**Kick-off: enclosed 3D printer for technical colleges**

A regional purchasing body is tendering for enclosed filament 3D printers for its technical colleges. Students print housings, jigs and patterns, often with a second material, and staff must be able to watch a print from any side. We will offer a cartesian printer with two nozzles, on its own stand. Expect 150 a year, at a middle price for trade equipment.

What it must do:

- Print parts of at least 300 x 350 x 275 mm (wide, deep, high), with both nozzles reaching all of that space.
- Take 1.75 mm filament from two spools, each 300 mm across and 98 mm wide, with a 52 mm bore.
- Run nozzles at 290 °C, and the plate at 110 °C within 40 minutes of a cold start.
- Move the head at 300 mm/s, reached within 0.1 s, and the height axis at 8 mm/s.
- Carry 10 kg on the plate with no more than 0.2 mm of sinking, and hold it when the power fails.
- Lay an even 0.3 mm first layer over the whole area without hand adjustment between jobs.
- Stop motion and heating when the door opens. Staff with a key may heat and jog with it open.

Where it goes:

- Rooms at 15 to 30 °C, with 230 V and an ordinary appliance lead; 600 W at most. Electrical work to EN 60204-1.
- A bay 1.1 m wide and 1.0 m deep, with both spools on and keys in place. Height up to 1.65 m.
- Through an 800 mm doorway with the spools off.
- Plate 0.85 to 1.1 m above the floor when lowered for unloading.
- No more than 80 kg with stand and one spool.

College technicians will change nozzles and heaters themselves, with hand tools and the head left in place.

We are a small machine builder with two fitters and no budget for moulds or dies.

# The design

**What the numbers ask for**

I take a little more than the brief's volume, so that purge lines and homing don't eat into the part: 400 mm in Y, 310 mm in Z and 382 mm in X. The nozzles stand 31 mm apart, so both reach 382 - 31 = 351 mm of the width.

Reaching 300 mm/s in 0.1 s means 3 m/s². The vertical load is a bed of about 12 kg plus the 10 kg print, or 216 N.

**What moves, and what stays still**

The bed could travel front to back, as on many small printers. A bare 350 mm plate moved 350 mm sweeps 700 mm. Frame and walls add about 68, a spool 98 and an operator panel about 100. That is 966 mm of the 1,000 mm bay, before any margin for plate screws or stops. A heavy print would also be shaken at every turn.

So the head moves in X on a bridge, the bridge in Y, and the bed only in Z.

The feed motors ride on the head. Leaving them on the frame would save about 0.46 kg, which is 1.4 N at 3 m/s². That is a poor trade for pushing soft filament through a metre of tube.

**A frame two fitters can build**

The frame is 30 x 30 slot profile in 6063, 650 mm square with 766 mm posts. The X stroke and the 70 mm carriage need 452 mm between the bridge ends. That leaves 69 mm a side to the rails for bridge end and Y belt. Rails are sawn and tapped at both ends, and slot nuts take nearly everything else.

The printer stands on pins in a separate 700 mm stand, so the two can be carried apart.

**Keeping 10 kg level**

A cantilevered bed loses first. Two 25 x 25 x 2 aluminium tubes reaching 490 mm forward, with 100 N at mid-length, drop about 0.5 mm at the front edge. The limit is 0.2 mm, and the plate's own bending comes on top.

Three Tr12 x 3 screws and three 12 mm rods therefore surround the bed. The carrier is 4.76 mm aluminium plate with three square tubes under it, placed so that the four levelling screws sink alike. I estimate 0.15 mm there under 100 N. The heated plate rests only on these four corners, though. With a stiffness of about 2.2e6 Nmm and a span of 440 mm, its middle bends 0.0255 x 100 x 440² / 2.2e6 = 0.22 mm more under a spread load. A thicker spreader would cure that, at the price of mass and warm-up time. Instead, the spreader must also rest on the carrier at its middle, through a hole in the heater mat, and stiffer tubes must run under that spot, beside the bed's drag chain. The sinking of both together has to be worked out anew.

One endless belt links the screws to a 1.25 Nm motor at 2:1. Three separate motors could fall out of step and tilt the plate. At 30% efficiency the lift is 1.25 x 2 x 0.3 x 2π / 0.003 = 1,570 N at stall. I count on 800 N at 8 mm/s, against 216 N.

The thread's lead angle is 5.2°, which holds from a friction of about 0.09. Acetal on steel has 0.15 or more, so no brake is needed.

**Bridge and head at 300 mm/s**

A 20-tooth pulley of 2 mm pitch moves the belt 40 mm a turn, so a 0.5 Nm motor pulls 78 N at stall and about 45 N at full speed. X needs 1.7 kg x 3 = 5 N plus friction. Y needs 4 kg x 3 = 12 N plus friction, and has two motors.

One Y motor pulling one end would twist the bridge on rods 502 mm apart. A cross shaft would cure that, but adds bearings and couplings. Two motors are simpler.

The X rods lie one above the other, 70 mm apart. The overhung head then loads them as a push and a pull, and the bridge stays 60 mm deep. Side by side they would cost Y travel.

The Y rods are the soft link. With the head at one end, a rod carries about 26 N over 550 mm and sags 0.1 to 0.4 mm, depending on how firmly its ends are held. The probe rides on the head and so maps most of this sag together with the plate. It stops 45 mm short of the print space at the left and 37 mm short at the front, where the controller extends the map in a straight line from its last two rows of points.

Bridge ends and carriage are milled from 6061, because their bores must line up. The extruder mount is milled too.

**Melting at one end, cold at the other**

Each feed motor gives 0.22 Nm at speed on a 5.25 mm radius, or 42 N. I allow 25 N for tube and nozzle. A sprung roller presses the filament with 45 N, adjustable.

Below sits a finned aluminium sink, then a stainless heat break with a neck 3 mm across and 2 mm in bore. Across 220 K it leaks 16 x 3.93e-6 / 0.003 x 220 = 4.6 W of the cartridge's 40 W.

The part-cooling duct is a hollow horseshoe, printed in PA12 because we buy no moulds. It stays about 8 mm from the heater blocks and is open in front for a spanner. One set screw, reached from the front, lets a hot end drop out through it.

**Heating a large plate on 600 W**

A 6.35 mm aluminium spreader under 4 mm glass-ceramic stores about 5.3 kJ/K. From 15 °C, a 380 W mat needs 5.3 x 95 / 0.38 = 1,325 s, or 22 minutes before losses. It leaves 220 W for everything on 24 V. The loads there add up to about 190 W, and the supply's own loss takes the rest.

**Seeing in, and keeping hands out**

The walls are 4 mm acrylic and the lid is 5 mm, all laser-cut. Acrylic grows more than the frame, so M6 screws pass through 7.5 mm holes. At the corner screws, 400 mm from the middle, the 0.75 mm of room covers a 40 K rise.

Skirts, deck, floor and console are laser-cut 5052; of these, only floor and console are folded.

A coded door switch drops a safety relay, which cuts the motor and heater supply and the bed's mains. A key switch bridges it for set-up. With the door open, that bridge would leave only the key and the mains switch at the rear to cut the power, so a red stop button on the console opens both of the relay's channels ahead of it. Every large metal panel of the printer has an earth lug on bare metal. The stand's shelf has one too, because the mains wiring comes out over it for repair. Its lead comes down from the outside of the rear skirt, and is unscrewed at the shelf before the two are carried apart.

**Cables, assembly and service**

Three drag chains serve head, bridge and bed. Radii are 56 mm for the head's 5 mm cables and 20 mm for the others.

The order is stand, base with Z drive, deck and bed, then the bridge from the bench, chains and cables, skirts, panes and lid. The electronics are wired on the floor sheet, which goes in last from below and comes out the same way for repair.

Motors, drivers, guides, belts, fans, relays, computer and screen are bought.

**Check against the brief**

- Print space: met, 351 x 400 x 310 mm. All three figures come from full strokes between stops, so the last millimetre or two is not for printing.
- View from any side: met, through clear walls, though the spools cover part of the rear.
- Two spools: met, on two holders behind the rear posts. Each has a 44 mm peg with 101 mm between shoulder and lip.
- 290 °C nozzles: to be tested, above all the PA12 duct beside the blocks.
- Plate at 110 °C in 40 minutes: to be tested. The losses, which my 22 minutes leave out, must be worked out first.
- 300 mm/s in 0.1 s, and 8 mm/s in Z: met by calculation.
- 10 kg with 0.2 mm sinking: missed. I estimate 0.15 mm at the levelling screws, but 0.37 mm in the middle of the plate. Holding without power: met by the thread.
- Even first layer: to be tested, above all at the left and front, beyond the probe's reach.
- Door cut-off and key mode: met in the circuit.
- 15 to 30 °C: panes have room to grow; driver cooling to be tested.
- 230 V, 600 W: not shown, as mat and 24 V side together leave no margin. The controller must hold the mat back while the nozzles heat; then to be measured.
- EN 60204-1: to be tested. The console's emergency-stop button drops the safety relay in key mode too; the risk assessment must confirm it.
- Bay: met, 920 mm wide with two spools and 897 mm deep with the keys in.
- Height: met, 1,477 mm. Doorway: met, 684 mm over the empty spool holders.
- Lowered plate: met, 960 mm above the floor.
- Mass: met on paper. I budgeted 62 kg; a piece-by-piece estimate gives 68 kg. To be weighed.
- Nozzle and heater change: met. The nozzle's 7 mm hexagon is open from below, one set screw frees a hot end, and each heater has its own plug on the head.
- Middle price: not costed.
- 150 a year: not shown. That is three a week for two fitters, and the hours per printer must be worked out.

Some weak spots stay open, and the buyer has yet to be asked about them. All motors run open loop, so a lost step goes unseen. Only one Y side has a home switch, so a racked bridge must be squared against its collars until the other side gets a switch too. The idle nozzle stays at printing height and can scrape the print, so the head needs a way to lift it. The lid has no hatch, only four screws. The acrylic strip below the door is limp, yet it carries the door switch, so it needs a metal stiffener.

The model below still lacks the plate's middle support. I won't release it until it has one.

design.py (build123d, millimetres) builds the pieces and their assembly, and ends with product, the parts list, where each made piece names the folder of its shop programs. Its other words: bodies: what moves as one, the first standing still; joins: how the copies of a body hold; joints: a tree, each at 0 in the pose drawn; stops: copies that meet at the end of a range; loops: pins that close a linkage; couples: gears, screws, belts and cables; springs: their two ends; cables: drawn only; order: each copy with the way it comes from, and how far; show: about six seconds of the product at work; carries: the load of its use; yearly: how many are made in a year; spec: the ratings, loads, sizes and flows of such a product; drives: what moves each axis; tools: tool points with their payload. Part 1 of 5:

FILE: design.py
"""X runs to the right and y to the rear. Heights count from the underside of the printer's base, which is STAND above the floor."""

import cmath
import math
from collections import defaultdict
from contextlib import contextmanager
from functools import cache
from itertools import accumulate

from build123d import *


# ---- Frame and stand: 30 x 30 profile, slot 8, core tapped M8
PROFILE, SLOT_MOUTH, SLOT_LIP, SLOT_WIDE, SLOT_DEEP, CORE = 30, 8.2, 2.2, 16.5, 9, 6.8
CORNER_VOID, CORNER_VOID_AT, PROFILE_RADIUS = 4, 11.6, 2
FRAME, POST = 650, 766
OUTER = FRAME / 2
INNER, POST_AT = OUTER - PROFILE, OUTER - PROFILE / 2
RAIL = 2 * INNER
FLOOR_RAIL, DECK_RAIL, TOP_RAIL, SHELF_RAIL = 15, 162, 696, -305
DECK_Z, SHELF_Z, RAIL_TOP = (z + PROFILE / 2 for z in (DECK_RAIL, SHELF_RAIL, TOP_RAIL))
RAIL_UNDER = TOP_RAIL - PROFILE / 2
STAND, FOOT, FOOT_RAIL = 700, 30, -600
LEG = STAND - FOOT
CORE_TAP, KEY_HOLE = 24, 6
PIN_HOLE, PIN_IN_POST = (8.2, 11.5), 9.5  # the printer stands on a pin in each leg
STUB = 51.5
GUSSET, GUSSET_WIDE, GUSSET_WALL, GUSSET_HOLE = 40, 28, 4, 24
CLEAR = {3: 3.4, 4: 4.5, 5: 5.5, 6: 6.6}
LEAD_IN, WASHER, PANE_WASHER = 0.5, 1.6, 1.2
TOOTHED, SPRING_WASHER = {3: 0.4, 4: 0.5}, 1  # the washers of the earth lugs, as pressed flat

# ---- Sheets and panes
SHEET, THIN, PANE, LID, PLATE = 1.9, 1.52, 4, 5, 7.94
PANE_HOLE, LID_HOLE = 7.5, 10  # wide, so that the acrylic can grow in the warm chamber
TRAY_INSET, POST_GAP = 3, 0.5
SHELF_SCREW_AT, DECK_SCREW_AT, DECK_SIDE_SCREW_AT = 251, 272, 281
FLOOR_TOP = FLOOR_RAIL - PROFILE / 2
FLOOR_Z, FLOOR_HALF, FLOOR_FLANGE, FLOOR_SCREWS_X, SHEET_BEND = FLOOR_TOP - SHEET, INNER - 1, 24, (-250, 0, 250), 2
SKIRT_SCREWS_Z, PANE_SCREWS_Z, SIDE_PANE_SCREW_AT = (17, DECK_RAIL), (189, 356, 526, TOP_RAIL), 58
SKIRT_FACE, PANE_FACE = OUTER + SHEET, OUTER + PANE
CAP_AT, CAP_HOLE = 252, 9
CABLE_HOLE, CABLE_HOLE_AT = 24, (281, 279)
SMALL_HOLE, SWITCH_HOLE_AT, BED_HOLE_AT = 14, (150, -283), (80, 255)

# ---- Door
DOOR_WIDE, DOOR_LOW, DOOR_HIGH, DOOR_RADIUS, DOOR_GAP = 484, 209, 676, 20, 1.5
HINGE_X, HINGES_Z = -(DOOR_WIDE + DOOR_GAP) / 2, (268, 604)
HINGE_LEAF, HINGE_HIGH, HINGE_THICK, HINGE_HOLE = 26, 49, 6.5, 15
LOCK_AT, LOCK_HOLE, LOCK_CAM = (227, 437), 19, (-16.2, -14.2)
STRIKE_X, STRIKE_Z, STRIKE_SCREWS_Z, KEEPER_SCREW_X = (226, 249, 270), (390, 422, 456), (398, 424), 259
CATCHES_Z, CATCH_X, CATCH_DISC, CATCH_SCREW_AT, CATCH_TAB = (253, 660), 230, 14, 4.5, (48, 24)
SWITCH_X, SWITCH_SIZE, SWITCH_SCREW_AT, SWITCH_GAP = 204, (36, 26, 12), (11, 18), 4
SWITCH_Z = DOOR_LOW - DOOR_GAP / 2

# ---- Console: sizes on its face run to the right and down the slope from the middle of the top edge
CONSOLE_WIDE, CONSOLE_FACE, CONSOLE_SLOPE, CONSOLE_TOP = 280, 142, 45, 139
CONSOLE_BEND, CONSOLE_FLANGE, CHEEK_SPAN = 1.6, 24, (8, 132)
CONSOLE_FLANGE_Z = (42, 125)
CONSOLE_SCREW_X, CONSOLE_SCREWS_Z = 154, (55, 116)
WINDOW, WINDOW_AT = (155, 86), (-34, 68)  # 7 inch screen
SCREEN_SCREWS = [(WINDOW_AT[0] + i * 79, WINDOW_AT[1] + j * 54) for i in (-1, 1) for j in (-1, 1)]
USB_AT, USB_SCREW_AT, KEY_SWITCH_AT, LUG_SCREWS = (111, 30), 14, (113, 95), [(130, 15), (130, 123)]
STOP_AT, STOP_DISC = (78, 62), (44, 1)  # the red button stands on a yellow disc
CONSOLE_HOLE, CONSOLE_HOLE_AT = 40, (60, 80)

# ---- Guides and belts: 12 h6 rods, LM12UU and LM12LUU bushings, GT2 belts 9 wide
ROD, ROD_PLAY, BUSHING, BUSHING_SEAT, BUSHING_SHORT, BUSHING_LONG = 12, 0.01, 21, 21.03, 30, 57
HOLDER_FLANGE, HOLDER_BOSS, HOLDER_HIGH, HOLDER_SCREW_AT, HOLDER_SET_AT = (58, 24, 8), 22, 20, 20, 14
COLLAR, COLLAR_WIDE = 22, 12  # DIN 705
BELT_PITCH, BELT_WIDE, BELT_BACK, BELT_CORD = 2, 9, 0.63, 0.25  # GT2 is 1.38 over its teeth, which stand 0.75 on the back
SMALL_TEETH, LARGE_TEETH = 20, 40
PULLEY_R, LARGE_PULLEY_R = (n * BELT_PITCH / (2 * math.pi) - BELT_CORD for n in (SMALL_TEETH, LARGE_TEETH))
PULLEY_MID, PULLEY_HIGH, PULLEY_SET_AT, IDLER_MID = 12.5, 18.5, 3.3, 8.5
CLAMP_SIZE, CLAMP_SCREW_AT, CLAMP_TOOTH = (36, 26, 3), 9, (1.2, 0.8)  # nine teeth of each end of the belt lie in it
BELT_GROOVE = (10, 0.55)  # shallower than the belt's back, which the clamp squeezes by 0.08
NEMA17, NEMA17_HOLES, NEMA17_PILOT, NEMA17_SHAFT = 42, 31, 22, 5
NEMA23, NEMA23_HOLES, NEMA23_PILOT, NEMA23_SHAFT = 57, 47.14, 38.1, 6.35
AXIS_MOTOR, FEED_MOTOR, Z_MOTOR, SHAFT_LONG, SHAFT_FLAT = 48, 34, 56, 24, 0.5

# ---- Z axis: Tr12 x 3 screws on 608 bearings
Z_TRAVEL, BED_TOP, NOZZLE_Z = 310, 396, 570
Z_UP = NOZZLE_Z - BED_TOP - 0.1  # a collar stops the plate this short of the nozzles
Z_SCREW_X, Z_SCREW_Y, Z_SCREW_TOP, Z_LEAD, Z_SCREW = 273, 278, 639, 3, 12
Z_SCREWS = [(-Z_SCREW_X, -Z_SCREW_Y), (Z_SCREW_X, -Z_SCREW_Y), (0, Z_SCREW_Y)]
Z_ROD_Y = -240
Z_RODS = [(-POST_AT, Z_ROD_Y, 0), (POST_AT, Z_ROD_Y, 180), (0, POST_AT, 180)]  # x, y and the way of the holder's tongue
Z_ROD = RAIL_UNDER - DECK_Z - 1
BEARING_BLOCK, BLOCK_SCREW_AT, BLOCK_NOSE = (40, 22), 11, 17
BEARING_608, BEARING_623 = (8, 12.5, 13.1, 22, 7), (3, 5.2, 5.8, 10, 4)  # bore, inner ring, outer ring's bore, outside, width
JOURNAL, JOURNAL_THREAD, BEARING_FLOAT = 7.99, 12, 0.1  # 8 g6, ending in M8
BLOCK_TOP = DECK_RAIL - PROFILE / 2
BLOCK_UNDER = BLOCK_TOP - BEARING_BLOCK[1]
Z_BELT_Z = BLOCK_UNDER - PULLEY_MID
Z_MOTOR_AT, Z_IDLER_OFF, Z_IDLER_SLOT = (-150, 225), (46, -24), 10
Z_BRACKET_X, Z_BRACKET_FRONT, Z_BRACKET_SCREWS_X, Z_BRACKET_SHEET, Z_BRACKET_BEND = (-40, 68), -42, (-26, 54), 3.04, 3.2  # from the motor's axis
Z_MOTOR_FACE = Z_BELT_Z - IDLER_MID - Z_BRACKET_SHEET
NUT_SIZE, NUT_SCREW_AT = (34, 16), 13
CARRIER_X, CARRIER_Y, CARRIER_TOP, CARRIER = 283, (-293, 320), 379, 4.76
CARRIER_UNDER = CARRIER_TOP - CARRIER
RIB, RIB_WALL, RIB_LONG, RIB_SCREWS, RIB_KEY_HOLE = 25, 2, 330, (-150, -50, 50, 150), 11  # square tube
RIBS = [(0, 245, 0), (-180, 85, 90), (180, 85, 90)]  # middle and heading; with them 100 N sinks all four bed screws alike, by 0.15
SLEEVE, SLEEVE_Z, TONGUE_LONG, TONGUE_SCREWS = 28, (355, 393), 60, (36, 52)
SLEEVE_FLOOR, RING_GROOVE = 4.5, (22, 1.1)  # DIN 472 21 x 1
BED_SIZE, BED_Y, BED_SCREW_IN, CERAMIC, SPREADER, MAT, INSULATION = (460, 490), -48, (17, 20), 4, 6.35, 1.5, 4
BED_SCREWS = [(i * (BED_SIZE[0] / 2 - BED_SCREW_IN[0]), j * (BED_SIZE[1] / 2 - BED_SCREW_IN[1])) for i in (-1, 1) for j in (-1, 1)]
SPREADER_UNDER = BED_TOP - CERAMIC - SPREADER
BED_LEAD_HOLE, BED_LEAD_Y = 30, 160
SPREADER_EARTH, CARRIER_EARTH = (40, 189), (74, 222)
TARGET, TARGET_BEND = (66, 30), 1.6
TARGET_EAR, TARGET_GAP = (8, 6), 0.3  # long and deep, and its play at the edge of the plate
Z_SWITCH_AT = (-262, -80, CARRIER_UNDER + Z_UP - Z_TRAVEL - 7)  # it trips 1 mm before the collar

# ---- Y axis
Y_TRAVEL, Y_FRONT, BRIDGE_Y = 400, -183, -75
Y_ROD_X, Y_BELT_X, Y_MOTOR_Y, Y_IDLER_Y = 251, 275, 270, -268
Y_ROD = RAIL - 1
Y_PLATE_X, Y_PLATE_SCREWS_X, Y_PLATE_UNDER = (246, 294), (260, 283), RAIL_UNDER - PLATE
Y_BELT_Z = RAIL_UNDER + IDLER_MID
Y_SWITCH_AT, Y_SWITCH_BRACKET, Y_SWITCH_SCREWS = (240, 656), (22, 26, 29), [(235, 266), (245, 266)]

# ---- X axis
X_TRAVEL, HEAD_X, CARRIAGE_LONG = 382, 149, 70
X_RODS_Z, X_BELT_Z, X_BELT_X, X_ROD_SEAT = (612, 682), 653.5, 281, 16
END_FACE = (X_TRAVEL + CARRIAGE_LONG) / 2
X_ROD = 2 * (END_FACE + X_ROD_SEAT) - 1
END_WIDE, END_LEG_WIDE, END_LEG_X, END_Z, END_BELT_HOLE = 60, 28, 258, (598, 672, RAIL_TOP), 19
END_CLAMP_X = Y_BELT_X - PULLEY_R
X_PLATE_Z, X_PLATE_THICK, X_PLATE_WIDE, X_PLATE_END, X_PLATE_SCREW_AT, X_TENSION = 637, 8, 44, 323, 8, 3
X_PLATE_STEP = (304, 3)  # the corner in front of it is cut away for the chain
FORK_END, FORK_TOP = 303, 669
CARRIAGE_Y, CARRIAGE_Z = (-15, 14), (598, 626, 668, 703)
MOUNT_SCREWS, MAST_SCREWS = [(x, z) for x in (-25, 25) for z in (634, 662)], [(-8, 0), (10, 0)]

# ---- Head: x from its middle, y from the X rods
FEED_X, FEED_Z, FILAMENT, FILAMENT_OFF = 21.5, 647, 1.75, 6
NOZZLE_X = FEED_X - FILAMENT_OFF
MOUNT_WIDE, MOUNT_BACK, MOUNT_WALL, MOUNT_Z = 86, 6, 3, (617, 625, 668)
MOTOR_FACE = CARRIAGE_Y[0] - MOUNT_BACK - 1 - FEED_MOTOR
FEEDER_BACK = MOTOR_FACE - MOUNT_WALL
FEEDER_THICK, FEEDER_FLOOR, FEEDER_UNDER, FILAMENT_DEEP = 23, 5, 25.5, 12.5
SPIGOT, SPIGOT_LONG = 25, 2.8  # a ring on the feeder's back, which takes the motor's pilot
NOZZLE_Y, FEEDER_FRONT = FEEDER_BACK - FILAMENT_DEEP, FEEDER_BACK - FEEDER_THICK
WHEEL, WHEEL_SET_AT, THUMB_WHEEL, THUMB_SPAN, THUMB_WINDOW, THUMB_PROUD = 10.5, 8, 36, (18, 22.5), 24, 1
PINCH_AT, LEVER_ARM, LEVER_WIDE, LEVER_THICK, LEVER_HUB, LEVER_OPEN = 11.5, 9, 7, 4.4, 5.4, 10  # the nip opens from 1.25 to 2.8
HANDLE_Y, PAD_X, PAD_LOW, PAD_THICK = (8, 12.5), (23.5, 31), 1, 10  # the lever's long arm and its thumb pad, from the motor's axis
PIVOT_SLEEVE, PIVOT_FLANGE = (4, 5.6), (5.5, 0.8)
PINCH_SPRING, PINCH_BORE, PINCH_WIRE, PINCH_FITTED, PINCH_FREE, PINCH_OUT = 6, 6.8, 0.8, 18, 22, 13.5  # 45 N on the filament; the screw sets 28 to 63 N
PINCH_DEEP, PINCH_TAPPED = FILAMENT_DEEP - BEARING_623[4] / 2 - LEVER_HUB / 2, 18
GUIDE, GUIDE_BORE, GUIDE_MOUTH, GUIDE_FLANGE, GUIDE_SPAN = 4, 2.4, 3.6, (5, 2), (4, 16)  # above and below the nip; the tube fitting clamps the upper one's flange
FAN_SPACER, FAN_FLANGE, BREAK_SET_AT = 6, 3.5, 22.7
NOZZLE_HEAD = 5
SINK, SINK_DEEP, SINK_Z, SINK_SLOT, SINK_FIN = 30, 21, 605.5, (9, 3.4), 1.5
HEATER_SIZE, HEATER_FRONT, HEATER_UNDER, CARTRIDGE, CARTRIDGE_AT = (20, 21, 12), 16, 576.5, (6, 20), -7
HEATER_SLIT, HEATER_CLAMP_AT, THERMISTOR_AT, THERMISTOR_DEEP = 0.8, -13, 2, 5.6
BREAK, BREAK_NECK, BREAK_THREAD, BREAK_BORE, BREAK_FLAT, LINER = 7, (3, 3), 6, 2, (0.4, 7), (4, 32)
BREAK_TOP = FEED_Z - GUIDE_SPAN[1]
BREAK_UNDER, BREAK_SOCKET = HEATER_UNDER + HEATER_SIZE[2] - BREAK_THREAD, BREAK_TOP - FEED_Z + FEEDER_UNDER + 0.5
DUCT_Y, DUCT_SPAN, DUCT_RADII, DUCT_Z, DUCT_WALL, DUCT_GAP = -73, 42, (23, 34), (574.5, 582.5, 600), 1.5, 24
PART_FAN_Y, CHEEK, CHEEK_SCREWS_Y = -38, 3, (-46, -30)
CHEEK_TAPPED = 8  # the screws go 5 and 6 into it
PROBE_AT, PROBE_LONG, PROBE_TIP, PROBE_SHELF = (61, -34), 70, 574.2, (606, 610)  # on the plate the probe trips with the nozzles 1 mm clear
X_SWITCH_AT, MAST_WEB = (-24, 697), (-24, -20)
HEAD_BOARD_Y, HEAD_BOARD_SIZE, HEAD_BOARD_HOLES, BOARD_FRAME, FRAME_SCREWS_X = -48, (84, 32), (76, 24), 6, (-5, 5)
HEAD_PLUGS = {  # from the middle of the head's board
    "harness": (0, 0), "part fan": (0, -11.5), "X home": (22, 11.5), "probe": (36.5, 0),
    **{f"{name} {plug}": (i * x, y) for i, name in ((-1, "left"), (1, "right"))
       for plug, x, y in (("motor", 8, 11.5), ("heater", 25, 0), ("thermistor", 10, -11.5), ("feeder fan", 19, -11.5), ("sink fan", 28, -11.5))},
}
FANS = {30: (10, 24, 3.2), 40: (10, 32, 3.4), 80: (25, 71.5, 4.5)}  # size: thickness, hole square, hole

# ---- Drag chains: pitch, height and width of a link, and its wall
SMALL_LINK, LARGE_LINK = (20, 14, 16, 1.5), (30, 20, 24, 2)
SMALL_ANCHOR_HOLES, LARGE_ANCHOR_HOLES = (14, 21), (27,)
SMALL_BEND, LARGE_BEND, ANCHOR_SAG = 53, 30, 45  # a link bends one way only, to radii of 20 and 56; the bridge's chain hangs from its fixed end
Y_CHAIN_X, Y_CHAIN_END, Y_CHAIN_SHELF, Y_CHAIN_SCREW_Z, Y_CHAIN_BRACKET = 313, -6, 580, 555, (24, 51, 51)
Z_CHAIN_X, Z_CHAIN_END = 8, 92
HEAD_CHAIN_Z, HEAD_CHAIN_END, HEAD_CHAIN_WAY = 738, (8, -10), 90  # it curls round to the rear, and so has room with the head in every corner
HEAD_CHAIN_LEFT = -305  # its pins need go no further, which leaves 10 to the pane

# ---- Rear fittings and lights
SPOOL, SPOOL_WIDE, SPOOL_BORE, SPOOL_WOUND, SPOOL_Z = 300, 98, 52, 112, 452
PEG, PEG_LONG, PEG_LIP = 44, 114, (50, 5)
PEG_FLOOR, PEG_BORE, PEG_WASHER = 16.5, 15, 1.5  # the well for the screw and its spring washer
PEG_SHOULDER = (64, 8)  # keeps the spool clear of the pane's screws
CHAMBER_FAN_AT, MONITOR_AT, MONITOR_SCREW_AT = (200, 635), (45, 481), 24
EYES_X, EYE_HIGH, TUBE_HOLE = (24, 50), 22, 6
CLIP_LOOP, CLIP_AT, CLIP_WIDE, CLIP_THICK = (14, 25), 13.8, 12, 1.2
CLIPS_Z, RAIL_CLIPS_X, BED_CLIP_X = {-1: (290, 470, 565), 1: (290, 470)}, (-175, -60), 45
LED_STRIP, LED_PITCH, LED_AT, LED_Y = (440, 8), 10, 301.5, 15

# ---- Electronics on the floor sheet, with the mains at the right and rear, outside the Z belt
SUPPLY_AT, SUPPLY_SIZE, SUPPLY_HOLES = (200, -75), (115, 215, 30), (50, 150)
COMPUTER_AT, COMPUTER_SIZE, COMPUTER_HOLES = (-20, -215), (140, 90, 40), (154, 60)
BOARD_AT, BOARD_SIZE, BOARD_HOLES, BOARD, STANDOFF = (-130, 10), (200, 120), (190, 110), 1.6, 10
BOARD_POSTS = [(x, j * BOARD_HOLES[1] / 2) for x in (-BOARD_HOLES[0] / 2, BOARD_HOLES[0] / 2) for j in (-1, 1)] + [(8, 43), (20, -BOARD_HOLES[1] / 2)]
DRIVERS_X, DRIVER_Y = {"YL": -80, "Z": -48, "YR": -16, "X": 10, "E0": 36, "E1": 62}, 26
DRIVER_FAN_AT, FAN_BRACKET, FAN_BRACKET_SCREWS = (-262, BOARD_AT[1] + DRIVER_Y, 52), (88, 22, 96), [(-25, 13), (25, 13)]
DIN_AT, DIN_LONG, DIN_SCREW_AT = (195, 175), 186, 86
SSR_AT, SSR_SCREW_AT = (100, 205), 24
FLOOR_STUDS = {"mains": (160, 272, -90), "left": (-275, -120, 90), "right": (275, -120, 90), "front": (-140, -230, -90), "console": (88, -225, -90), "deck": (275, 205, 90)}  # and each lug's heading
FLOOR_CLIPS = {  # the middle of the loop, and the heading of the leads in it
    "left": (-205, 165, 90), "harness": (-150, 112, 180), "rear": (-50, 170, 90), "right": (235, 282, 0), "network": (-5, -90, 90), "computer": (50, -70, -90),
    "front": (122, -190, 90), "relay": (122, 20, 90), "board": (60, 60, 180), "bed": (40, 135, 90), "bed mains": (112, 258, 180), "supply": (262, 130, -90),
}
SIDE_STUD, FRONT_STUD, DECK_STUD, STUD, STUD_LONG, LUG_THICK, LUG_LONG = (0, 90), (-100, 80), (240, 268), 4, 10, 0.8, 14
SHELF_STUD, SHELF_LEAD_STUD = (265, 235), (265, 60)  # on the stand's shelf, and outside on the rear skirt
INLET_AT, INLET_HOLE, INLET_SCREW_AT, SKIRT_EARTH_AT = (170, 80), (28, 48), 20, (225, 70)
NETWORK_AT, NETWORK_HOLE, NETWORK_SCREW_AT = (-20, 60), 24, (9.5, 12)
BAY_FAN_AT, VENTS_AT, MONITOR_HOLE_AT = (90, 88), (-230, 88), (20, 75)
TERMINAL_PITCH, SUPPLY_PITCH, SSR_TERMINALS = 5.6, 9.5, (44, 28)
TERMINALS_SIZE, RELAY_SIZE, FUSES_SIZE = (62, 52, 48, 8), (45, 90, 80, 20), (34, 66, 60, 14)  # along the rail, across it, high, and the step at each end
TERMINALS_Y, RELAY_Y, FUSES_Y = 47, -18, -65
BOARD_PLUGS = {
    "left Y motor": (-81, 53), "Y home": (-66, 53), "lights": (-54, 53), "chamber fans": (-44, 53), "Z motor": (-31, 53), "Z end": (-16, 53), "monitors": (-1, 53),
    "bay fan": (12, 53), "right Y motor": (25, 53), "X motor": (41, 53), "head": (70, 52), "supply": (92, 26), "safety": (92, 8), "bed sensor": (93, -8), "bed relay": (93, -20), "USB": (-10, -58),
    "driver fan": (-94, -14),
}

ON = (Align.CENTER, Align.CENTER, Align.MIN)
UNDER = (Align.CENTER, Align.CENTER, Align.MAX)
CUT = Mode.SUBTRACT
RIGHT, LEFT, REAR, FRONT, UP, DOWN = (1, 0, 0), (-1, 0, 0), (0, 1, 0), (0, -1, 0), (0, 0, 1), (0, 0, -1)
SIDES = (-1, 1)


# ======== Features

def sin(degrees):
    return math.sin(math.radians(degrees))


def cos(degrees):
    return math.cos(math.radians(degrees))


def corners(wide, deep=None, centre=(0, 0)):
    return [(centre[0] + i * wide / 2, centre[1] + j * (deep or wide) / 2) for i in SIDES for j in SIDES]


def turned(point, degrees):
    x, y = point
    return x * cos(degrees) - y * sin(degrees), x * sin(degrees) + y * cos(degrees)


def block(xs, ys, zs, mode=Mode.ADD):
    """A box between two values on each axis."""
    with Locations([tuple((a + b) / 2 for a, b in (xs, ys, zs))]):
        Box(*(abs(b - a) for a, b in (xs, ys, zs)), mode=mode)


def boss(d, long, way, *points, mode=Mode.ADD):
    with Locations([Plane(p, z_dir=way).location for p in points]):
        Cylinder(d / 2, long, align=ON, mode=mode)


def drill(d, deep, way, *points):
    boss(d, deep, way, *points, mode=CUT)


def seat(d, deep, way, *points):
    """A fitted bore with its lead-in."""
    drill(d, deep, way, *points)
    with Locations([Plane(p, z_dir=way).location for p in points]):
        Cone(d / 2 + LEAD_IN, d / 2, LEAD_IN, align=ON, mode=CUT)


def punch(d, points):
    """Round holes in the sketch at hand."""
    with Locations(list(points)):
        Circle(d / 2, mode=CUT)


def hexagon(flats, z0, z1, mode=Mode.ADD):
    add(extrude(Plane.XY.offset(z0) * Face(Wire.make_polygon([(*turned((flats / 2 / cos(30), 0), 60 * k), 0) for k in range(6)])), z1 - z0, mode=Mode.PRIVATE), mode=mode)


def spin(*points):
    """Turns an outline of (radius, z) about z."""
    revolve(Face(Wire.make_polygon([(r, 0, z) for r, z in points])), Axis.Z)


def tube(bore, outside, long):
    with BuildPart() as part:
        Cylinder(outside / 2, long, align=ON)
        drill(bore, long, UP, (0, 0, 0))
    return part.part


def folded_strip(points, thick, radius):
    """The section of a strip that is folded along a line of its middle."""
    with BuildSketch() as strip:
        with BuildLine():
            FilletPolyline(*points, radius=radius + thick / 2)
            offset(amount=thick / 2, side=Side.BOTH, kind=Kind.INTERSECTION)
        make_face()
        for end, inner in ((points[0], points[1]), (points[-1], points[-2])):
            with Locations(Location(end, math.degrees(math.atan2(end[1] - inner[1], end[0] - inner[0])))):
                Rectangle(thick, 1.2 * thick, align=(Align.MIN, Align.CENTER), mode=CUT)
    return strip.sketch


def chain_line(link, headings, end, start_level):
    """Pins and headings of a drag chain from its fixed end. The links given as "on" or "back" lie in one straight run, whose slope brings the first pin to start_level."""
    pitch, run = link[0], [h for h in headings if isinstance(h, str)]
    rise = (end[1] - start_level) / pitch - sum(sin(h) for h in headings if h not in run)
    slope = math.degrees(math.asin(rise / len(run)))
    headings = [{"on": slope, "back": 180 - slope}.get(h, h) for h in headings]
    pins = [end]
    for h in reversed(headings):
        pins.insert(0, (pins[0][0] - pitch * cos(h), pins[0][1] - pitch * sin(h)))
    return pins, headings


Y_CHAIN = chain_line(SMALL_LINK, ["back"] * 17 + [168, 148, 128, 108, 89, 70, 52, 35, 19, 6],
                     (BRIDGE_Y + Y_CHAIN_END, X_PLATE_Z + X_PLATE_THICK + SMALL_LINK[1] / 2), Y_CHAIN_SHELF + SMALL_LINK[1] / 2)
Z_CHAIN = chain_line(SMALL_LINK, [178] * 10 + [160, 138, 116, 96, 78, 60] + ["on"] * 5 + [20],
                     (Z_CHAIN_END, CARRIER_UNDER - SMALL_LINK[1] / 2), DECK_Z + SHEET + SMALL_LINK[1] / 2)
HEAD_CHAIN = chain_line(LARGE_LINK, [195, 216, 232, 241, 246, 249, 251, 253, 255, 257, 261, 268, 279, 294, 309, 324, 338, 350] + ["on"] * 6 + [22, 45, 68],
                        (HEAD_X + HEAD_CHAIN_END[0], BRIDGE_Y + HEAD_CHAIN_END[1]), INNER - LARGE_LINK[1] / 2)
Y_ANCHOR_HOLES = [Y_CHAIN[0][0][0] + u for u in SMALL_ANCHOR_HOLES]
Z_ANCHOR_HOLES = [Z_CHAIN[0][0][0] + u for u in SMALL_ANCHOR_HOLES]
STUB_X = HEAD_CHAIN[0][0][0] + LARGE_ANCHOR_HOLES[0]


# ======== Frame and stand

@cache
def profile_section():
    face = PROFILE / 2
    half = [(SLOT_MOUTH / 2, face), (SLOT_MOUTH / 2, face - SLOT_LIP), (SLOT_WIDE / 2, face - SLOT_LIP), (SLOT_WIDE / 2, face - 5), (SLOT_WIDE / 2 - 4, face - SLOT_DEEP)]
    with BuildSketch() as section:
        RectangleRounded(PROFILE, PROFILE, PROFILE_RADIUS)
        with PolarLocations(0, 4):
            Polygon(*[(-x, y) for x, y in half], *half[::-1], align=None, mode=CUT)
        punch(CORE, [(0, 0)])
        punch(CORNER_VOID, corners(2 * CORNER_VOID_AT))
    return section.sketch


def upright(long, low_hole, key_holes):
    """A post or leg: the upper core tapped M8, the lower one tapped for a foot or drilled for a pin, and a hole for the key of each rail's end screw."""
    with BuildPart() as part:
        extrude(profile_section(), long)
        drill(*low_hole, UP, (0, 0, 0))
        drill(8, CORE_TAP, DOWN, (0, 0, long))
        drill(KEY_HOLE, PROFILE, RIGHT, *[(-PROFILE / 2, 0, z) for z in key_holes])
        drill(KEY_HOLE, PROFILE, REAR, *[(0, -PROFILE / 2, z) for z in key_holes])
    return part.part


POST_KEY_HOLES, LEG_KEY_HOLES = (FLOOR_RAIL, DECK_RAIL, TOP_RAIL), (LEG + FOOT_RAIL, LEG + SHELF_RAIL)


@cache
def make_post():
    d, deep = PIN_HOLE
    with BuildPart() as part:
        add(upright(POST, PIN_HOLE, POST_KEY_HOLES))
        with Locations((0, 0, deep)):
            Cone(d / 2, 0, 0.3 * d, align=ON, mode=CUT)
    return part.part


@cache
def make_leg():
    return upright(LEG, (8, CORE_TAP), LEG_KEY_HOLES)


@cache
def make_rail():
    with BuildPart() as part:
        extrude(profile_section(), RAIL / 2, both=True)
        drill(8, CORE_TAP, UP, (0, 0, -RAIL / 2))
        drill(8, CORE_TAP, DOWN, (0, 0, RAIL / 2))
    return part.part


@cache
def make_stub_post():
    with BuildPart() as part:
        extrude(profile_section(), STUB)
    return part.part


@cache
def make_foot():
    with BuildPart() as part:
        spin((0, 0), (20, 0), (20, 5), (9, 12), (4, 12), (4, FOOT + 18), (0, FOOT + 18))
        hexagon(13, 12, 17)
    return part.part


@cache
def make_gusset():
    with BuildPart() as part:
        with BuildSketch(Plane.XZ):
            Polygon((0, 0), (GUSSET, 0), (GUSSET, GUSSET_WALL), (GUSSET_WALL, GUSSET), (0, GUSSET), align=None)
        extrude(amount=GUSSET_WIDE / 2, both=True)
        block((GUSSET_WALL, GUSSET), (3 - GUSSET_WIDE / 2, GUSSET_WIDE / 2 - 3), (GUSSET_WALL, GUSSET), CUT)
        drill(CLEAR[6], GUSSET_WALL, UP, (GUSSET_HOLE, 0, 0))
        drill(CLEAR[6], GUSSET_WALL, RIGHT, (0, 0, GUSSET_HOLE))
    return part.part


# ======== Shelf, base and console

def round_the_frame(along):
    return [turned((u, -POST_AT), a) for a in (0, 90, 180, 270) for u in along]


SHELF_SCREWS = round_the_frame((-SHELF_SCREW_AT, SHELF_SCREW_AT))
FLOOR_SCREWS = [(x, j * POST_AT) for x in FLOOR_SCREWS_X for j in SIDES]
DECK_SCREWS = [(0, -POST_AT), *corners(2 * DECK_SCREW_AT, 2 * POST_AT), *corners(2 * POST_AT, 2 * DECK_SIDE_SCREW_AT), (-POST_AT, 0), (POST_AT, 0)]
DECK_CABLE_HOLES = [*[(i * CABLE_HOLE_AT[0], CABLE_HOLE_AT[1]) for i in SIDES], BED_HOLE_AT]
SKIRT_SCREWS = [(0, SKIRT_SCREWS_Z[1]), *[(i * POST_AT, z) for i in SIDES for z in SKIRT_SCREWS_Z]]
POST_PANE_SCREWS = [(i * POST_AT, z) for i in SIDES for z in PANE_SCREWS_Z]
END_PANE_SCREWS = [*POST_PANE_SCREWS, (0, TOP_RAIL)]
SIDE_PANE_SCREWS = [*POST_PANE_SCREWS, *[(i * SIDE_PANE_SCREW_AT, TOP_RAIL) for i in SIDES]]
CONSOLE_SCREWS = [(i * CONSOLE_SCREW_X, z) for i in SIDES for z in CONSOLE_SCREWS_Z]
FAN_BRACKET_BOLTS = [(DRIVER_FAN_AT[0] - SHEET - y, DRIVER_FAN_AT[1] + x) for x, y in FAN_BRACKET_SCREWS]
CLIP_BOLTS = [(x + CLIP_AT * sin(heading), y - CLIP_AT * cos(heading), heading) for x, y, heading in FLOOR_CLIPS.values()]
BED_CLIP_BOLT = (BED_CLIP_X, BED_HOLE_AT[1] - CLIP_AT)
BOARD_SCREWS = [(BOARD_AT[0] + x, BOARD_AT[1] + y) for x, y in BOARD_POSTS]
DIN_SCREWS = [(DIN_AT[0], DIN_AT[1] + i * DIN_SCREW_AT) for i in SIDES]
SSR_SCREWS = [(SSR_AT[0] + i * SSR_SCREW_AT, SSR_AT[1]) for i in SIDES]
INLET_SCREWS = [(INLET_AT[0] + i * INLET_SCREW_AT, INLET_AT[1]) for i in SIDES]
NETWORK_SCREWS = [(NETWORK_AT[0] + i * NETWORK_SCREW_AT[0], NETWORK_AT[1] + i * NETWORK_SCREW_AT[1]) for i in SIDES]


def tray(screws):
    """A sheet that lies on four rails, notched round the posts."""
    with BuildSketch() as sheet:
        Rectangle(FRAME - 2 * TRAY_INSET, FRAME - 2 * TRAY_INSET)
        with Locations(corners(2 * (OUTER - POST_GAP))):
            RectangleRounded(2 * PROFILE, 2 * PROFILE, 1, mode=CUT)
        punch(CLEAR[6], screws)
    return sheet.sketch


def fan_grille(centre):
    """Curved slots and screw holes for an 80 mm fan."""
    with BuildSketch() as slots:
        for outer in (38, 28, 18):
            Circle(outer)
            Circle(outer - 6, mode=CUT)
        Rectangle(80, 5, rotation=45, mode=CUT)
        Rectangle(80, 5, rotation=-45, mode=CUT)
        with Locations(corners(FANS[80][1])):
            Circle(CLEAR[4] / 2)
    return Pos(*centre) * slots.sketch


@cache
def make_shelf():
    with BuildPart() as part:
        with BuildSketch():
            add(tray(SHELF_SCREWS))
            punch(STUD, [SHELF_STUD])
        extrude(amount=SHEET)
    return part.part


@cache
def make_floor():
    """Carries the electronics. It is screwed under the front and rear rails, and comes down and out between the legs for wiring and repairs."""
    middle, flat = FLOOR_HALF - SHEET / 2, FLOOR_HALF - SHEET - SHEET_BEND
    line = [(-middle, FLOOR_FLANGE), (-middle, SHEET / 2), (middle, SHEET / 2), (middle, FLOOR_FLANGE)]
    with BuildPart() as part:
        extrude(Plane.XZ * folded_strip(line, SHEET, SHEET_BEND), OUTER - TRAY_INSET, both=True)
        for i, j in corners(2):
            block((i * flat, i * OUTER), (j * (INNER - 5), j * OUTER), (0, FLOOR_FLANGE), CUT)
        with BuildSketch():
            with Locations([*FLOOR_SCREWS, *[p[:2] for p in CLIP_BOLTS]]):
                Circle(CLEAR[6] / 2)
            with Locations([*corners(*SUPPLY_HOLES, SUPPLY_AT), *corners(*COMPUTER_HOLES, COMPUTER_AT), *DIN_SCREWS, *SSR_SCREWS, *FAN_BRACKET_BOLTS, *[p[:2] for p in FLOOR_STUDS.values()]]):
                Circle(CLEAR[4] / 2)
            with Locations(BOARD_SCREWS):
                Circle(4.2 / 2)
            with Locations((BOARD_AT[0] - 40, BOARD_AT[1] - 140)), GridLocations(12, 0, 10, 1):
                SlotOverall(70, 5, rotation=90)
        extrude(amount=SHEET, mode=CUT)
    return part.part


@cache
def make_deck():
    with BuildPart() as part:
        with BuildSketch():
            add(tray(DECK_SCREWS))
            for x, y, tongue in Z_RODS:
                with Locations(Location((x * OUTER / POST_AT, y) if x else (x, OUTER), 90 if x else 0)):
                    RectangleRounded(HOLDER_FLANGE[0] + 2, PROFILE + HOLDER_FLANGE[1] + 2, 3, mode=CUT)
            punch(Z_SCREW + 4, Z_SCREWS)
            punch(CABLE_HOLE, DECK_CABLE_HOLES)
            punch(SMALL_HOLE, [SWITCH_HOLE_AT])
            punch(12.5, [Z_SWITCH_AT[:2]])
            punch(STUD, [DECK_STUD])
            punch(CLEAR[6], [BED_CLIP_BOLT])
            punch(CLEAR[3], [(Z_CHAIN_X, y) for y in Z_ANCHOR_HOLES])
        extrude(amount=SHEET)
    return part.part


def wall(wide, low, high, screws, hole=CLEAR[6]):
    """A skirt or pane, seen from outside."""
    with BuildSketch() as sheet:
        with Locations((0, (low + high) / 2)):
            RectangleRounded(wide, high - low, 1)
        punch(hole, screws)
    return sheet.sketch


@cache
def make_side_skirt():
    with BuildPart() as part:
        with BuildSketch():
            add(wall(FRAME, 0, DECK_Z, SKIRT_SCREWS))
            punch(STUD, [SIDE_STUD])
        extrude(amount=SHEET)
    return part.part


@cache
def make_front_skirt():
    with BuildPart() as part:
        with BuildSketch():
            add(wall(2 * SKIRT_FACE, 0, DECK_Z, SKIRT_SCREWS))
            punch(CLEAR[5], CONSOLE_SCREWS)
            punch(CONSOLE_HOLE, [CONSOLE_HOLE_AT])
            punch(STUD, [FRONT_STUD])
        extrude(amount=SHEET)
    return part.part


@cache
def make_rear_skirt():  # drawn as seen through the printer from the front
    with BuildPart() as part:
        with BuildSketch():
            add(wall(2 * SKIRT_FACE, 0, DECK_Z, SKIRT_SCREWS))
            with Locations(INLET_AT):
                RectangleRounded(*INLET_HOLE, 1, mode=CUT)
            punch(NETWORK_HOLE, [NETWORK_AT])
            punch(SMALL_HOLE, [MONITOR_HOLE_AT])
            punch(STUD, [SKIRT_EARTH_AT, SHELF_LEAD_STUD])
            punch(CLEAR[3], INLET_SCREWS + NETWORK_SCREWS)
            add(fan_grille(BAY_FAN_AT), mode=CUT)
            with Locations(VENTS_AT), GridLocations(10, 0, 8, 1):
                SlotOverall(70, 4, rotation=90, mode=CUT)
        extrude(amount=SHEET)
    return part.part


CONSOLE_PLANE = Plane((0, 0, 0), x_dir=RIGHT, z_dir=(0, -sin(CONSOLE_SLOPE), cos(CONSOLE_SLOPE)))


@cache
def make_console():
    """Folded from one sheet. The origin is the middle of the face's top edge, on the skirt."""
    outside, half = CONSOLE_BEND + THIN, CONSOLE_WIDE / 2
    flat, drop = half - outside, CONSOLE_FACE * sin(CONSOLE_SLOPE)
    inside = lambda down, deep: (CONSOLE_PLANE.from_local_coords((0, -down, -deep)).Y, CONSOLE_PLANE.from_local_coords((0, -down, -deep)).Z)
    nose = inside(CONSOLE_FACE - THIN / 2 / math.tan(math.radians(CONSOLE_SLOPE / 2)), THIN / 2)
    top, low = inside(CHEEK_SPAN[0], outside), inside(CHEEK_SPAN[1], outside)
    flange_z = [z - CONSOLE_TOP for z in CONSOLE_FLANGE_Z]
    with BuildPart() as part:
        extrude(Plane.YZ * folded_strip([inside(2, THIN / 2), nose, (-0.5, nose[1])], THIN, CONSOLE_BEND), flat, both=True)
        with BuildPart(mode=Mode.PRIVATE) as cheek:
            fold = Plane(CONSOLE_PLANE.from_local_coords((0, -CHEEK_SPAN[0], 0)), x_dir=RIGHT, z_dir=-CONSOLE_PLANE.y_dir)
            with BuildSketch(fold), Locations((flat, -outside)):
                Circle(outside)
                Circle(CONSOLE_BEND, mode=CUT)
                Rectangle(outside, outside, align=(Align.MIN, Align.MIN), mode=Mode.INTERSECT)
            extrude(amount=CHEEK_SPAN[1] - CHEEK_SPAN[0])
            with BuildSketch(Plane.YZ.offset(half - THIN)):
                Polygon(top, low, (low[0] + low[1] + drop, -drop), (-outside, -drop), (-outside, top[1] - (-outside - top[0])), align=None)
            extrude(amount=THIN)
            middle = half - THIN / 2
            flange = folded_strip([(middle, -2 * outside), (middle, -THIN / 2), (half + CONSOLE_FLANGE, -THIN / 2)], THIN, CONSOLE_BEND)
            extrude(Pos(0, 0, flange_z[0]) * flange, flange_z[1] - flange_z[0], dir=UP)
            fillet(cheek.faces().sort_by(Axis.X)[-1].edges().filter_by(Axis.Y), 5)
            drill(CLEAR[5], THIN, FRONT, *[(CONSOLE_SCREW_X, 0, z - CONSOLE_TOP) for z in CONSOLE_SCREWS_Z])
        add(cheek.part)
        add(cheek.part.mirror(Plane.YZ))
        with BuildSketch(CONSOLE_PLANE):
            with Locations((WINDOW_AT[0], -WINDOW_AT[1])):
                RectangleRounded(*WINDOW, 1)
            with Locations((USB_AT[0], -USB_AT[1])):
                RectangleRounded(15, 8, 1)
            with Locations([(x, -s) for x, s in (KEY_SWITCH_AT, STOP_AT)]):
                Circle(LOCK_HOLE / 2 + 0.1)
            with Locations([(x, -s) for x, s in SCREEN_SCREWS + LUG_SCREWS + [(USB_AT[0] + i * USB_SCREW_AT, USB_AT[1]) for i in SIDES]]):
                Circle(CLEAR[3] / 2)
        extrude(amount=-THIN, mode=CUT)
    return part.part


# ======== Panes and door

DOOR_MID = (DOOR_LOW + DOOR_HIGH) / 2
MONITOR_SCREWS = [(i * MONITOR_AT[0] + j * MONITOR_SCREW_AT, MONITOR_AT[1]) for i in SIDES for j in SIDES]
STRIKE_SCREWS = [(KEEPER_SCREW_X, z) for z in STRIKE_SCREWS_Z]
CATCH_SCREWS = [(KEEPER_SCREW_X, z + i * CATCH_SCREW_AT) for z in CATCHES_Z for i in SIDES]


def hinge_screws(side):
    return [(HINGE_X + side * HINGE_HOLE, z + i * HINGE_HOLE) for z in HINGES_Z for i in SIDES]


def switch_screws(side):
    return [(SWITCH_X + i * SWITCH_SCREW_AT[0], SWITCH_Z + side * (SWITCH_GAP / 2 + SWITCH_SCREW_AT[1])) for i in SIDES]


@cache
def make_side_pane():
    with BuildPart() as part:
        extrude(wall(FRAME, DECK_Z, POST, SIDE_PANE_SCREWS, PANE_HOLE), PANE)
    return part.part


@cache
def make_front_pane():
    with BuildPart() as part:
        with BuildSketch():
            add(wall(2 * PANE_FACE, DECK_Z, POST, END_PANE_SCREWS, PANE_HOLE))
            with Locations((0, DOOR_MID)):
                RectangleRounded(DOOR_WIDE + 2 * DOOR_GAP, DOOR_HIGH - DOOR_LOW + 2 * DOOR_GAP, DOOR_RADIUS + DOOR_GAP, mode=CUT)
            punch(CLEAR[5], hinge_screws(-1))
            punch(CLEAR[4], STRIKE_SCREWS + switch_screws(-1))
            punch(CLEAR[3], CATCH_SCREWS)
            punch(CAP_HOLE, [(i * CAP_AT, TOP_RAIL) for i in SIDES])
        extrude(amount=PANE)
    return part.part


@cache
def make_rear_pane():  # drawn as seen through the printer from the front
    with BuildPart() as part:
        with BuildSketch():
            add(wall(2 * PANE_FACE, DECK_Z, POST, END_PANE_SCREWS + [(i * POST_AT, SPOOL_Z) for i in SIDES], PANE_HOLE))
            for i in SIDES:
                add(fan_grille((i * CHAMBER_FAN_AT[0], CHAMBER_FAN_AT[1])), mode=CUT)
            punch(CLEAR[4], MONITOR_SCREWS)
            punch(TUBE_HOLE, [(x, RAIL_TOP + EYE_HIGH) for x in EYES_X])
        extrude(amount=PANE)
    return part.part


@cache
def make_lid():
    with BuildPart() as part:
        with BuildSketch():
            RectangleRounded(2 * PANE_FACE, 2 * PANE_FACE, 2)
            punch(LID_HOLE, corners(2 * POST_AT))
        extrude(amount=LID)
    return part.part


@cache
def make_door():
    with BuildPart() as part:
        with BuildSketch():
            with Locations((0, DOOR_MID)):
                RectangleRounded(DOOR_WIDE, DOOR_HIGH - DOOR_LOW, DOOR_RADIUS)
            punch(CLEAR[5], hinge_screws(1))
            punch(CLEAR[4], switch_screws(1))
            punch(LOCK_HOLE + 0.2, [LOCK_AT])
            punch(CATCH_DISC + 0.2, [(CATCH_X, z) for z in CATCHES_Z])
        extrude(amount=PANE)
    return part.part


@cache
def make_strike():
    """Stops the door and takes the lock's cam. The origin is on the lock's axis."""
    (x0, x1, x2), (z0, z1, z2) = [x - LOCK_AT[0] for x in STRIKE_X], [z - LOCK_AT[1] for z in STRIKE_Z]
    with BuildPart() as part:
        with BuildSketch() as plate:
            Polygon((x0, z0), (x2, z0), (x2, z2), (x1, z2), (x1, z1), (x0, z1), align=None)
            fillet(plate.vertices(), 2)
            punch(CLEAR[4], [(x - LOCK_AT[0], z - LOCK_AT[1]) for x, z in STRIKE_SCREWS])
        extrude(amount=THIN)
    return part.part


@cache
def make_catch_tab():
    long, wide = CATCH_TAB
    with BuildPart() as part:
        with BuildSketch():
            Circle(wide / 2)
            with Locations((long / 2 - wide / 4 + 1, 0)):
                RectangleRounded(long - wide / 2 + 2, wide, 4)
            punch(CATCH_DISC + 0.2, [(0, 0)])
            punch(CLEAR[3], [(KEEPER_SCREW_X - CATCH_X, i * CATCH_SCREW_AT) for i in SIDES])
        extrude(amount=PANE)
    return part.part


@cache
def make_catch_disc():
    with BuildPart() as part:
        Cylinder(CATCH_DISC / 2, PANE, align=ON)
    return part.part


def hinge_leaf(side):
    """One half of the hinge; it lies on z = 0, and its pin runs along y."""
    with BuildPart() as part:
        with BuildSketch() as leaf:
            Ellipse(HINGE_LEAF, 2 * HINGE_HIGH / 1.8)
            with Locations((side * (HINGE_LEAF + 1.5) / 2, 0)):
                Rectangle(HINGE_LEAF, HINGE_HIGH, mode=Mode.INTERSECT)
            fillet(leaf.vertices().group_by(Axis.X)[-1 if side > 0 else 0].filter_by(lambda v: abs(v.Y) > 1) or leaf.vertices().filter_by(lambda v: abs(v.X) > HINGE_HOLE and abs(v.Y) > 1), 4)
        extrude(amount=HINGE_THICK)
        drill(2 * HINGE_THICK + 0.4, HINGE_HIGH, (0, -side, 0), (0, side * 0.1, HINGE_THICK))
        boss(2 * HINGE_THICK, HINGE_HIGH / 2 - 0.1, (0, side, 0), (0, side * 0.1, HINGE_THICK))
        boss(6 if side < 0 else 6.1, 20, REAR, (0, -0.1, HINGE_THICK), mode=Mode.ADD if side < 0 else CUT)
        with Locations([(side * HINGE_HOLE, i * HINGE_HOLE, HINGE_THICK) for i in SIDES]):
            CounterSinkHole(CLEAR[5] / 2, 5.2, counter_sink_angle=90)
    return part.part


@cache
def make_hinge_leaf():
    return hinge_leaf(-1)


@cache
def make_door_leaf():
    return hinge_leaf(1)


@cache
def make_lock_barrel():
    """Cam lock for a 19 mm hole; its bezel stands on z = 0."""
    with BuildPart() as part:
        spin((6.05, -14), (LOCK_HOLE / 2, -14), (LOCK_HOLE / 2, 0), (11.5, 0), (11.5, 2), (9, 5), (6.05, 5))
    return part.part


@cache
def make_lock_nut():
    with BuildPart() as part:
        hexagon(22, 0, 3)
        drill(LOCK_HOLE, 3, UP, (0, 0, 0))
    return part.part


def key_pair(low):
    """A key that stands in its lock from z = low, with the ring and the spare key that hangs from it toward -y. All three are one solid with the plug."""
    block((-1, 1), (-4, 4), (low, 12))
    boss(22, 2, RIGHT, (-1, 0, 21))
    drill(4, 2, RIGHT, (-1, 0, 27))
    with Locations((0, -7, 29.5)):
        Torus(8, 0.8)
    boss(19, 2, UP, (0, -22, 28.5))
    block((-3, 3), (-54, -30), (28.5, 30.5))


@cache
def make_lock_plug():
    """The lock's plug with its key; the cam sits on its square."""
    with BuildPart() as part:
        spin((0, LOCK_CAM[1]), (6, LOCK_CAM[1]), (6, 5.2), (7, 5.2), (7, 6), (0, 6))
        block((-3.5, 3.5), (-3.5, 3.5), LOCK_CAM)
        drill(4, 8, UP, (0, 0, LOCK_CAM[0]))
        key_pair(5)
    return part.part


@cache
def make_lock_cam():
    """Cranked, so that its tip lies close behind the strike."""
    behind = -PANE - THIN - 0.6
    with BuildPart() as part:
        boss(16, 2, UP, (0, 0, LOCK_CAM[0]))
        block((0, 17), (-6, 6), LOCK_CAM)
        block((15, 17), (-6, 6), (LOCK_CAM[0], behind))
        block((15, 30), (-6, 6), (behind - 2, behind))
        block((-3.52, 3.52), (-3.52, 3.52), LOCK_CAM, CUT)
    return part.part


@cache
def make_door_switch():
    """Either half of the coded magnet switch; the face that senses lies on y = 0."""
    wide, high, thick = SWITCH_SIZE
    with BuildPart() as part:
        with BuildSketch() as body:
            Rectangle(wide, high, align=(Align.CENTER, Align.MIN))
            chamfer(body.vertices().group_by(Axis.Y)[-1], 3)
            punch(CLEAR[4], [(i * SWITCH_SCREW_AT[0], SWITCH_SCREW_AT[1]) for i in SIDES])
        extrude(amount=thick)
    return part.part


@cache
def make_cover_cap():
    """Its slit stem snaps behind the lips of the rail's slot."""
    stem, lip = SLOT_MOUTH / 2 - 0.2, -PANE - SLOT_LIP
    with BuildPart() as part:
        spin((2.6, lip - 2.5), (3.4, lip - 2.5), (SLOT_MOUTH / 2 + 0.35, lip - 0.3), (SLOT_MOUTH / 2 + 0.35, lip), (stem, lip), (stem, 0), (6.5, 0), (6, 1.2), (0, 1.5), (0, 0), (2.6, 0))
        block((-CAP_HOLE, CAP_HOLE), (-1, 1), (lip - 2.5, 0), CUT)
    return part.part

# ======== Guides, motors and belts

def guide_rod(long):
    with BuildPart() as part:
        Cylinder((ROD - ROD_PLAY) / 2, long)
        chamfer(part.edges().filter_by(GeomType.CIRCLE), LEAD_IN)
    return part.part


@cache
def make_x_rod():
    return guide_rod(X_ROD)


@cache
def make_y_rod():
    return guide_rod(Y_ROD)


@cache
def make_z_rod():
    return guide_rod(Z_ROD)


@cache
def make_rod_holder():
    """Holds the end of a 12 mm rod on a rail's slot."""
    long, wide, thick = HOLDER_FLANGE
    with BuildPart() as part:
        with BuildSketch():
            RectangleRounded(long, wide, 3)
            punch(CLEAR[6], [(i * HOLDER_SCREW_AT, 0) for i in SIDES])
        extrude(amount=thick)
        Cylinder(HOLDER_BOSS / 2, HOLDER_HIGH, align=ON)
        seat(ROD, HOLDER_HIGH, DOWN, (0, 0, HOLDER_HIGH))
        drill(4, HOLDER_BOSS / 2, REAR, (0, 0, HOLDER_SET_AT))
    return part.part


@cache
def make_collar():
    with BuildPart() as part:
        add(tube(ROD, COLLAR, COLLAR_WIDE))
        drill(6, COLLAR / 2, REAR, (0, 0, COLLAR_WIDE / 2))
    return part.part


def bushing(long, over_grooves):
    with BuildPart() as part:
        add(tube(ROD + 0.02, BUSHING, long))
        for z in ((long - over_grooves) / 2, (long + over_grooves) / 2 - 1.3):
            add(Pos(0, 0, z) * tube(BUSHING - 1, BUSHING, 1.3), mode=CUT)
    return part.part


@cache
def make_short_bushing():
    return bushing(BUSHING_SHORT, 23)


@cache
def make_long_bushing():
    return bushing(BUSHING_LONG, 46)


def stepper(size, long, holes, pilot, shaft, flange=0):
    """The case of a stepper motor with its plug; its face is z = 0. With a flange it has plain holes, else it is tapped M3."""
    with BuildPart() as part:
        for z, high, corner in ((0, flange or 9, 3), (flange or 9, long - (flange or 9) - 9, 13 if flange else 6), (long - 9, 9, 13 if flange else 3)):
            with BuildSketch(Plane.XY.offset(-z)) as section:
                Rectangle(size - (0.6 if high > 9 else 0), size - (0.6 if high > 9 else 0))
                chamfer(section.vertices(), corner + (2 if flange and z else 0))
            extrude(amount=-high)
        Cylinder(pilot / 2, 2, align=ON)
        block((-8, 8), (size / 2 - 1, size / 2 + 4), (1 - long, 8 - long))
        drill(shaft + 0.06, long, DOWN, (0, 0, 2))
        drill(pilot + 0.6, long - 18.4, DOWN, (0, 0, -9.2))
        drill(5 if flange else 3, flange or 6, DOWN, *[(x, y, 0) for x, y in corners(holes)])
    return part.part


def rotor(long, core, shaft):
    """Rotor and shaft, with a flat toward +x."""
    with BuildPart() as part:
        boss(shaft, long - 2.5 + SHAFT_LONG, UP, (0, 0, 2.5 - long))
        boss(core, long - 18.8, DOWN, (0, 0, -9.4))
        block((shaft / 2 - SHAFT_FLAT, shaft), (-shaft, shaft), (4, SHAFT_LONG), CUT)
    return part.part


@cache
def make_axis_motor():
    return stepper(NEMA17, AXIS_MOTOR, NEMA17_HOLES, NEMA17_PILOT, NEMA17_SHAFT)


@cache
def make_axis_rotor():
    return rotor(AXIS_MOTOR, NEMA17_PILOT, NEMA17_SHAFT)


@cache
def make_feed_motor():
    return stepper(NEMA17, FEED_MOTOR, NEMA17_HOLES, NEMA17_PILOT, NEMA17_SHAFT)


@cache
def make_feed_rotor():
    return rotor(FEED_MOTOR, NEMA17_PILOT, NEMA17_SHAFT)


@cache
def make_z_motor():
    return stepper(NEMA23, Z_MOTOR, NEMA23_HOLES, NEMA23_PILOT, NEMA23_SHAFT, flange=5)


@cache
def make_z_rotor():
    return rotor(Z_MOTOR, NEMA23_PILOT, NEMA23_SHAFT)


def pulley(teeth, radius, bore, hub):
    """A flanged GT2 pulley on its hub, with a set screw from +x."""
    low, high = PULLEY_MID - 5, PULLEY_MID + 5
    with BuildPart() as part:
        with BuildSketch(Plane.XY.offset(low)):
            Circle(radius)
            with PolarLocations(radius - 0.2, teeth):
                Circle(0.55, mode=CUT)
        extrude(amount=high - low)
        boss(11, 0.5, UP, (0, 0, 0))
        boss(hub, low - 1.5, UP, (0, 0, 0.5))
        boss(2 * radius + 3.8, 1, UP, (0, 0, low - 1), (0, 0, high))
        drill(bore + 0.02, PULLEY_HIGH, UP, (0, 0, 0))
        drill(3, hub / 2, RIGHT, (0, 0, PULLEY_SET_AT))
    return part.part


@cache
def make_axis_pulley():
    return pulley(SMALL_TEETH, PULLEY_R, NEMA17_SHAFT, 16)


@cache
def make_z_motor_pulley():
    return pulley(SMALL_TEETH, PULLEY_R, NEMA23_SHAFT, 16)


@cache
def make_screw_pulley():
    return pulley(LARGE_TEETH, LARGE_PULLEY_R, BEARING_608[0], 20)


@cache
def make_idler():
    with BuildPart() as part:
        spin(*[(r, IDLER_MID + z) for r, z in ((3.53, -6), (9, -6), (9, -5), (PULLEY_R, -5), (PULLEY_R, 5), (9, 5), (9, 6), (3.53, 6))])
    return part.part


@cache
def make_idler_sleeve():
    with BuildPart() as part:
        spin(*[(r, IDLER_MID + z) for r, z in ((2.55, -IDLER_MID), (5, -IDLER_MID), (5, -6.1), (3.5, -6.1), (3.5, 6.1), (5, 6.1), (5, IDLER_MID), (2.55, IDLER_MID))])
    return part.part


def belt(wheels):
    """A closed belt, anticlockwise round wheels (x, y, radius); a negative radius bears on its back.
    Only the back is drawn; the teeth on its inside, which lie in the grooves of pulleys and clamp, are left off."""
    def outline(out):
        circles = [(Vector(x, y), r + out if r > 0 else r - BELT_BACK + out) for x, y, r in wheels]
        normals = []
        for (a, ra), (b, rb) in zip(circles, circles[1:] + circles[:1]):
            normals.append((b - a).normalized().rotate(Axis.Z, -math.degrees(math.acos((ra - rb) / (b - a).length))))
        edges = []
        for k, (centre, r) in enumerate(circles):
            after, r_after = circles[(k + 1) % len(circles)]
            edges.append(Edge.make_tangent_arc(centre + normals[k - 1] * r, normals[k - 1].rotate(Axis.Z, 90), centre + normals[k] * r))
            edges.append(Edge.make_line(centre + normals[k] * r, after + normals[k] * r_after))
        return Wire(edges)

    with BuildPart() as part:
        extrude(Face(outline(BELT_BACK), [outline(0)]), BELT_WIDE / 2, both=True)
    return part.part


Z_IDLER_AT = (Z_MOTOR_AT[0] + Z_IDLER_OFF[0], Z_MOTOR_AT[1] + Z_IDLER_OFF[1])


# The X and Y belts are open lengths whose ends meet under the clamp; they are drawn endless
@cache
def make_x_belt():
    return belt([(i * X_BELT_X, 0, PULLEY_R) for i in SIDES])


@cache
def make_y_belt():
    return belt([(0, Y_IDLER_Y, PULLEY_R), (0, Y_MOTOR_Y, PULLEY_R)])


@cache
def make_z_belt():
    return belt([*[(*p, LARGE_PULLEY_R) for p in Z_SCREWS], (*Z_IDLER_AT, -PULLEY_R), (*Z_MOTOR_AT, PULLEY_R)])


@cache
def make_belt_clamp():
    """Toothed plate. The belt runs along x with its back under z = 0, and its teeth stand their whole height in the grooves."""
    long, high, thick = CLAMP_SIZE
    with BuildPart() as part:
        Box(long, high, thick, align=ON)
        with GridLocations(BELT_PITCH, 0, long // BELT_PITCH, 1):
            Box(CLAMP_TOOTH[0], BELT_GROOVE[0], CLAMP_TOOTH[1], align=ON, mode=CUT)
        drill(CLEAR[3], thick, UP, *[(0, i * CLAMP_SCREW_AT, 0) for i in SIDES])
    return part.part


@cache
def make_608_inner():
    return tube(*BEARING_608[:2], BEARING_608[4])


@cache
def make_608_outer():
    return tube(*BEARING_608[2:])


@cache
def make_623_inner():
    return tube(*BEARING_623[:2], BEARING_623[4])


@cache
def make_623_outer():
    return tube(*BEARING_623[2:])


# ======== Z axis and bed

@cache
def make_bearing_block():
    """Hangs under a deck rail; the upper bearing is pressed in and bears the bed, and the lower one floats. The origin is on the screw's axis, at the top face; the rail lies toward +y."""
    (wide, thick), reach = BEARING_BLOCK, POST_AT - Z_SCREW_Y
    with BuildPart() as part:
        with BuildSketch() as plate:
            with Locations((0, (reach + 12 - BLOCK_NOSE) / 2)):
                Rectangle(wide, reach + 12 + BLOCK_NOSE)
            fillet(plate.vertices().group_by(Axis.Y)[0], 12)
            punch(CLEAR[6], [(i * BLOCK_SCREW_AT, reach) for i in SIDES])
            punch(BEARING_608[3] - 4, [(0, 0)])
        extrude(amount=-thick)
        seat(BEARING_608[3] - 0.01, BEARING_608[4], DOWN, (0, 0, 0))
        seat(BEARING_608[3] + 0.02, BEARING_608[4] + BEARING_FLOAT, UP, (0, 0, -thick))
    return part.part
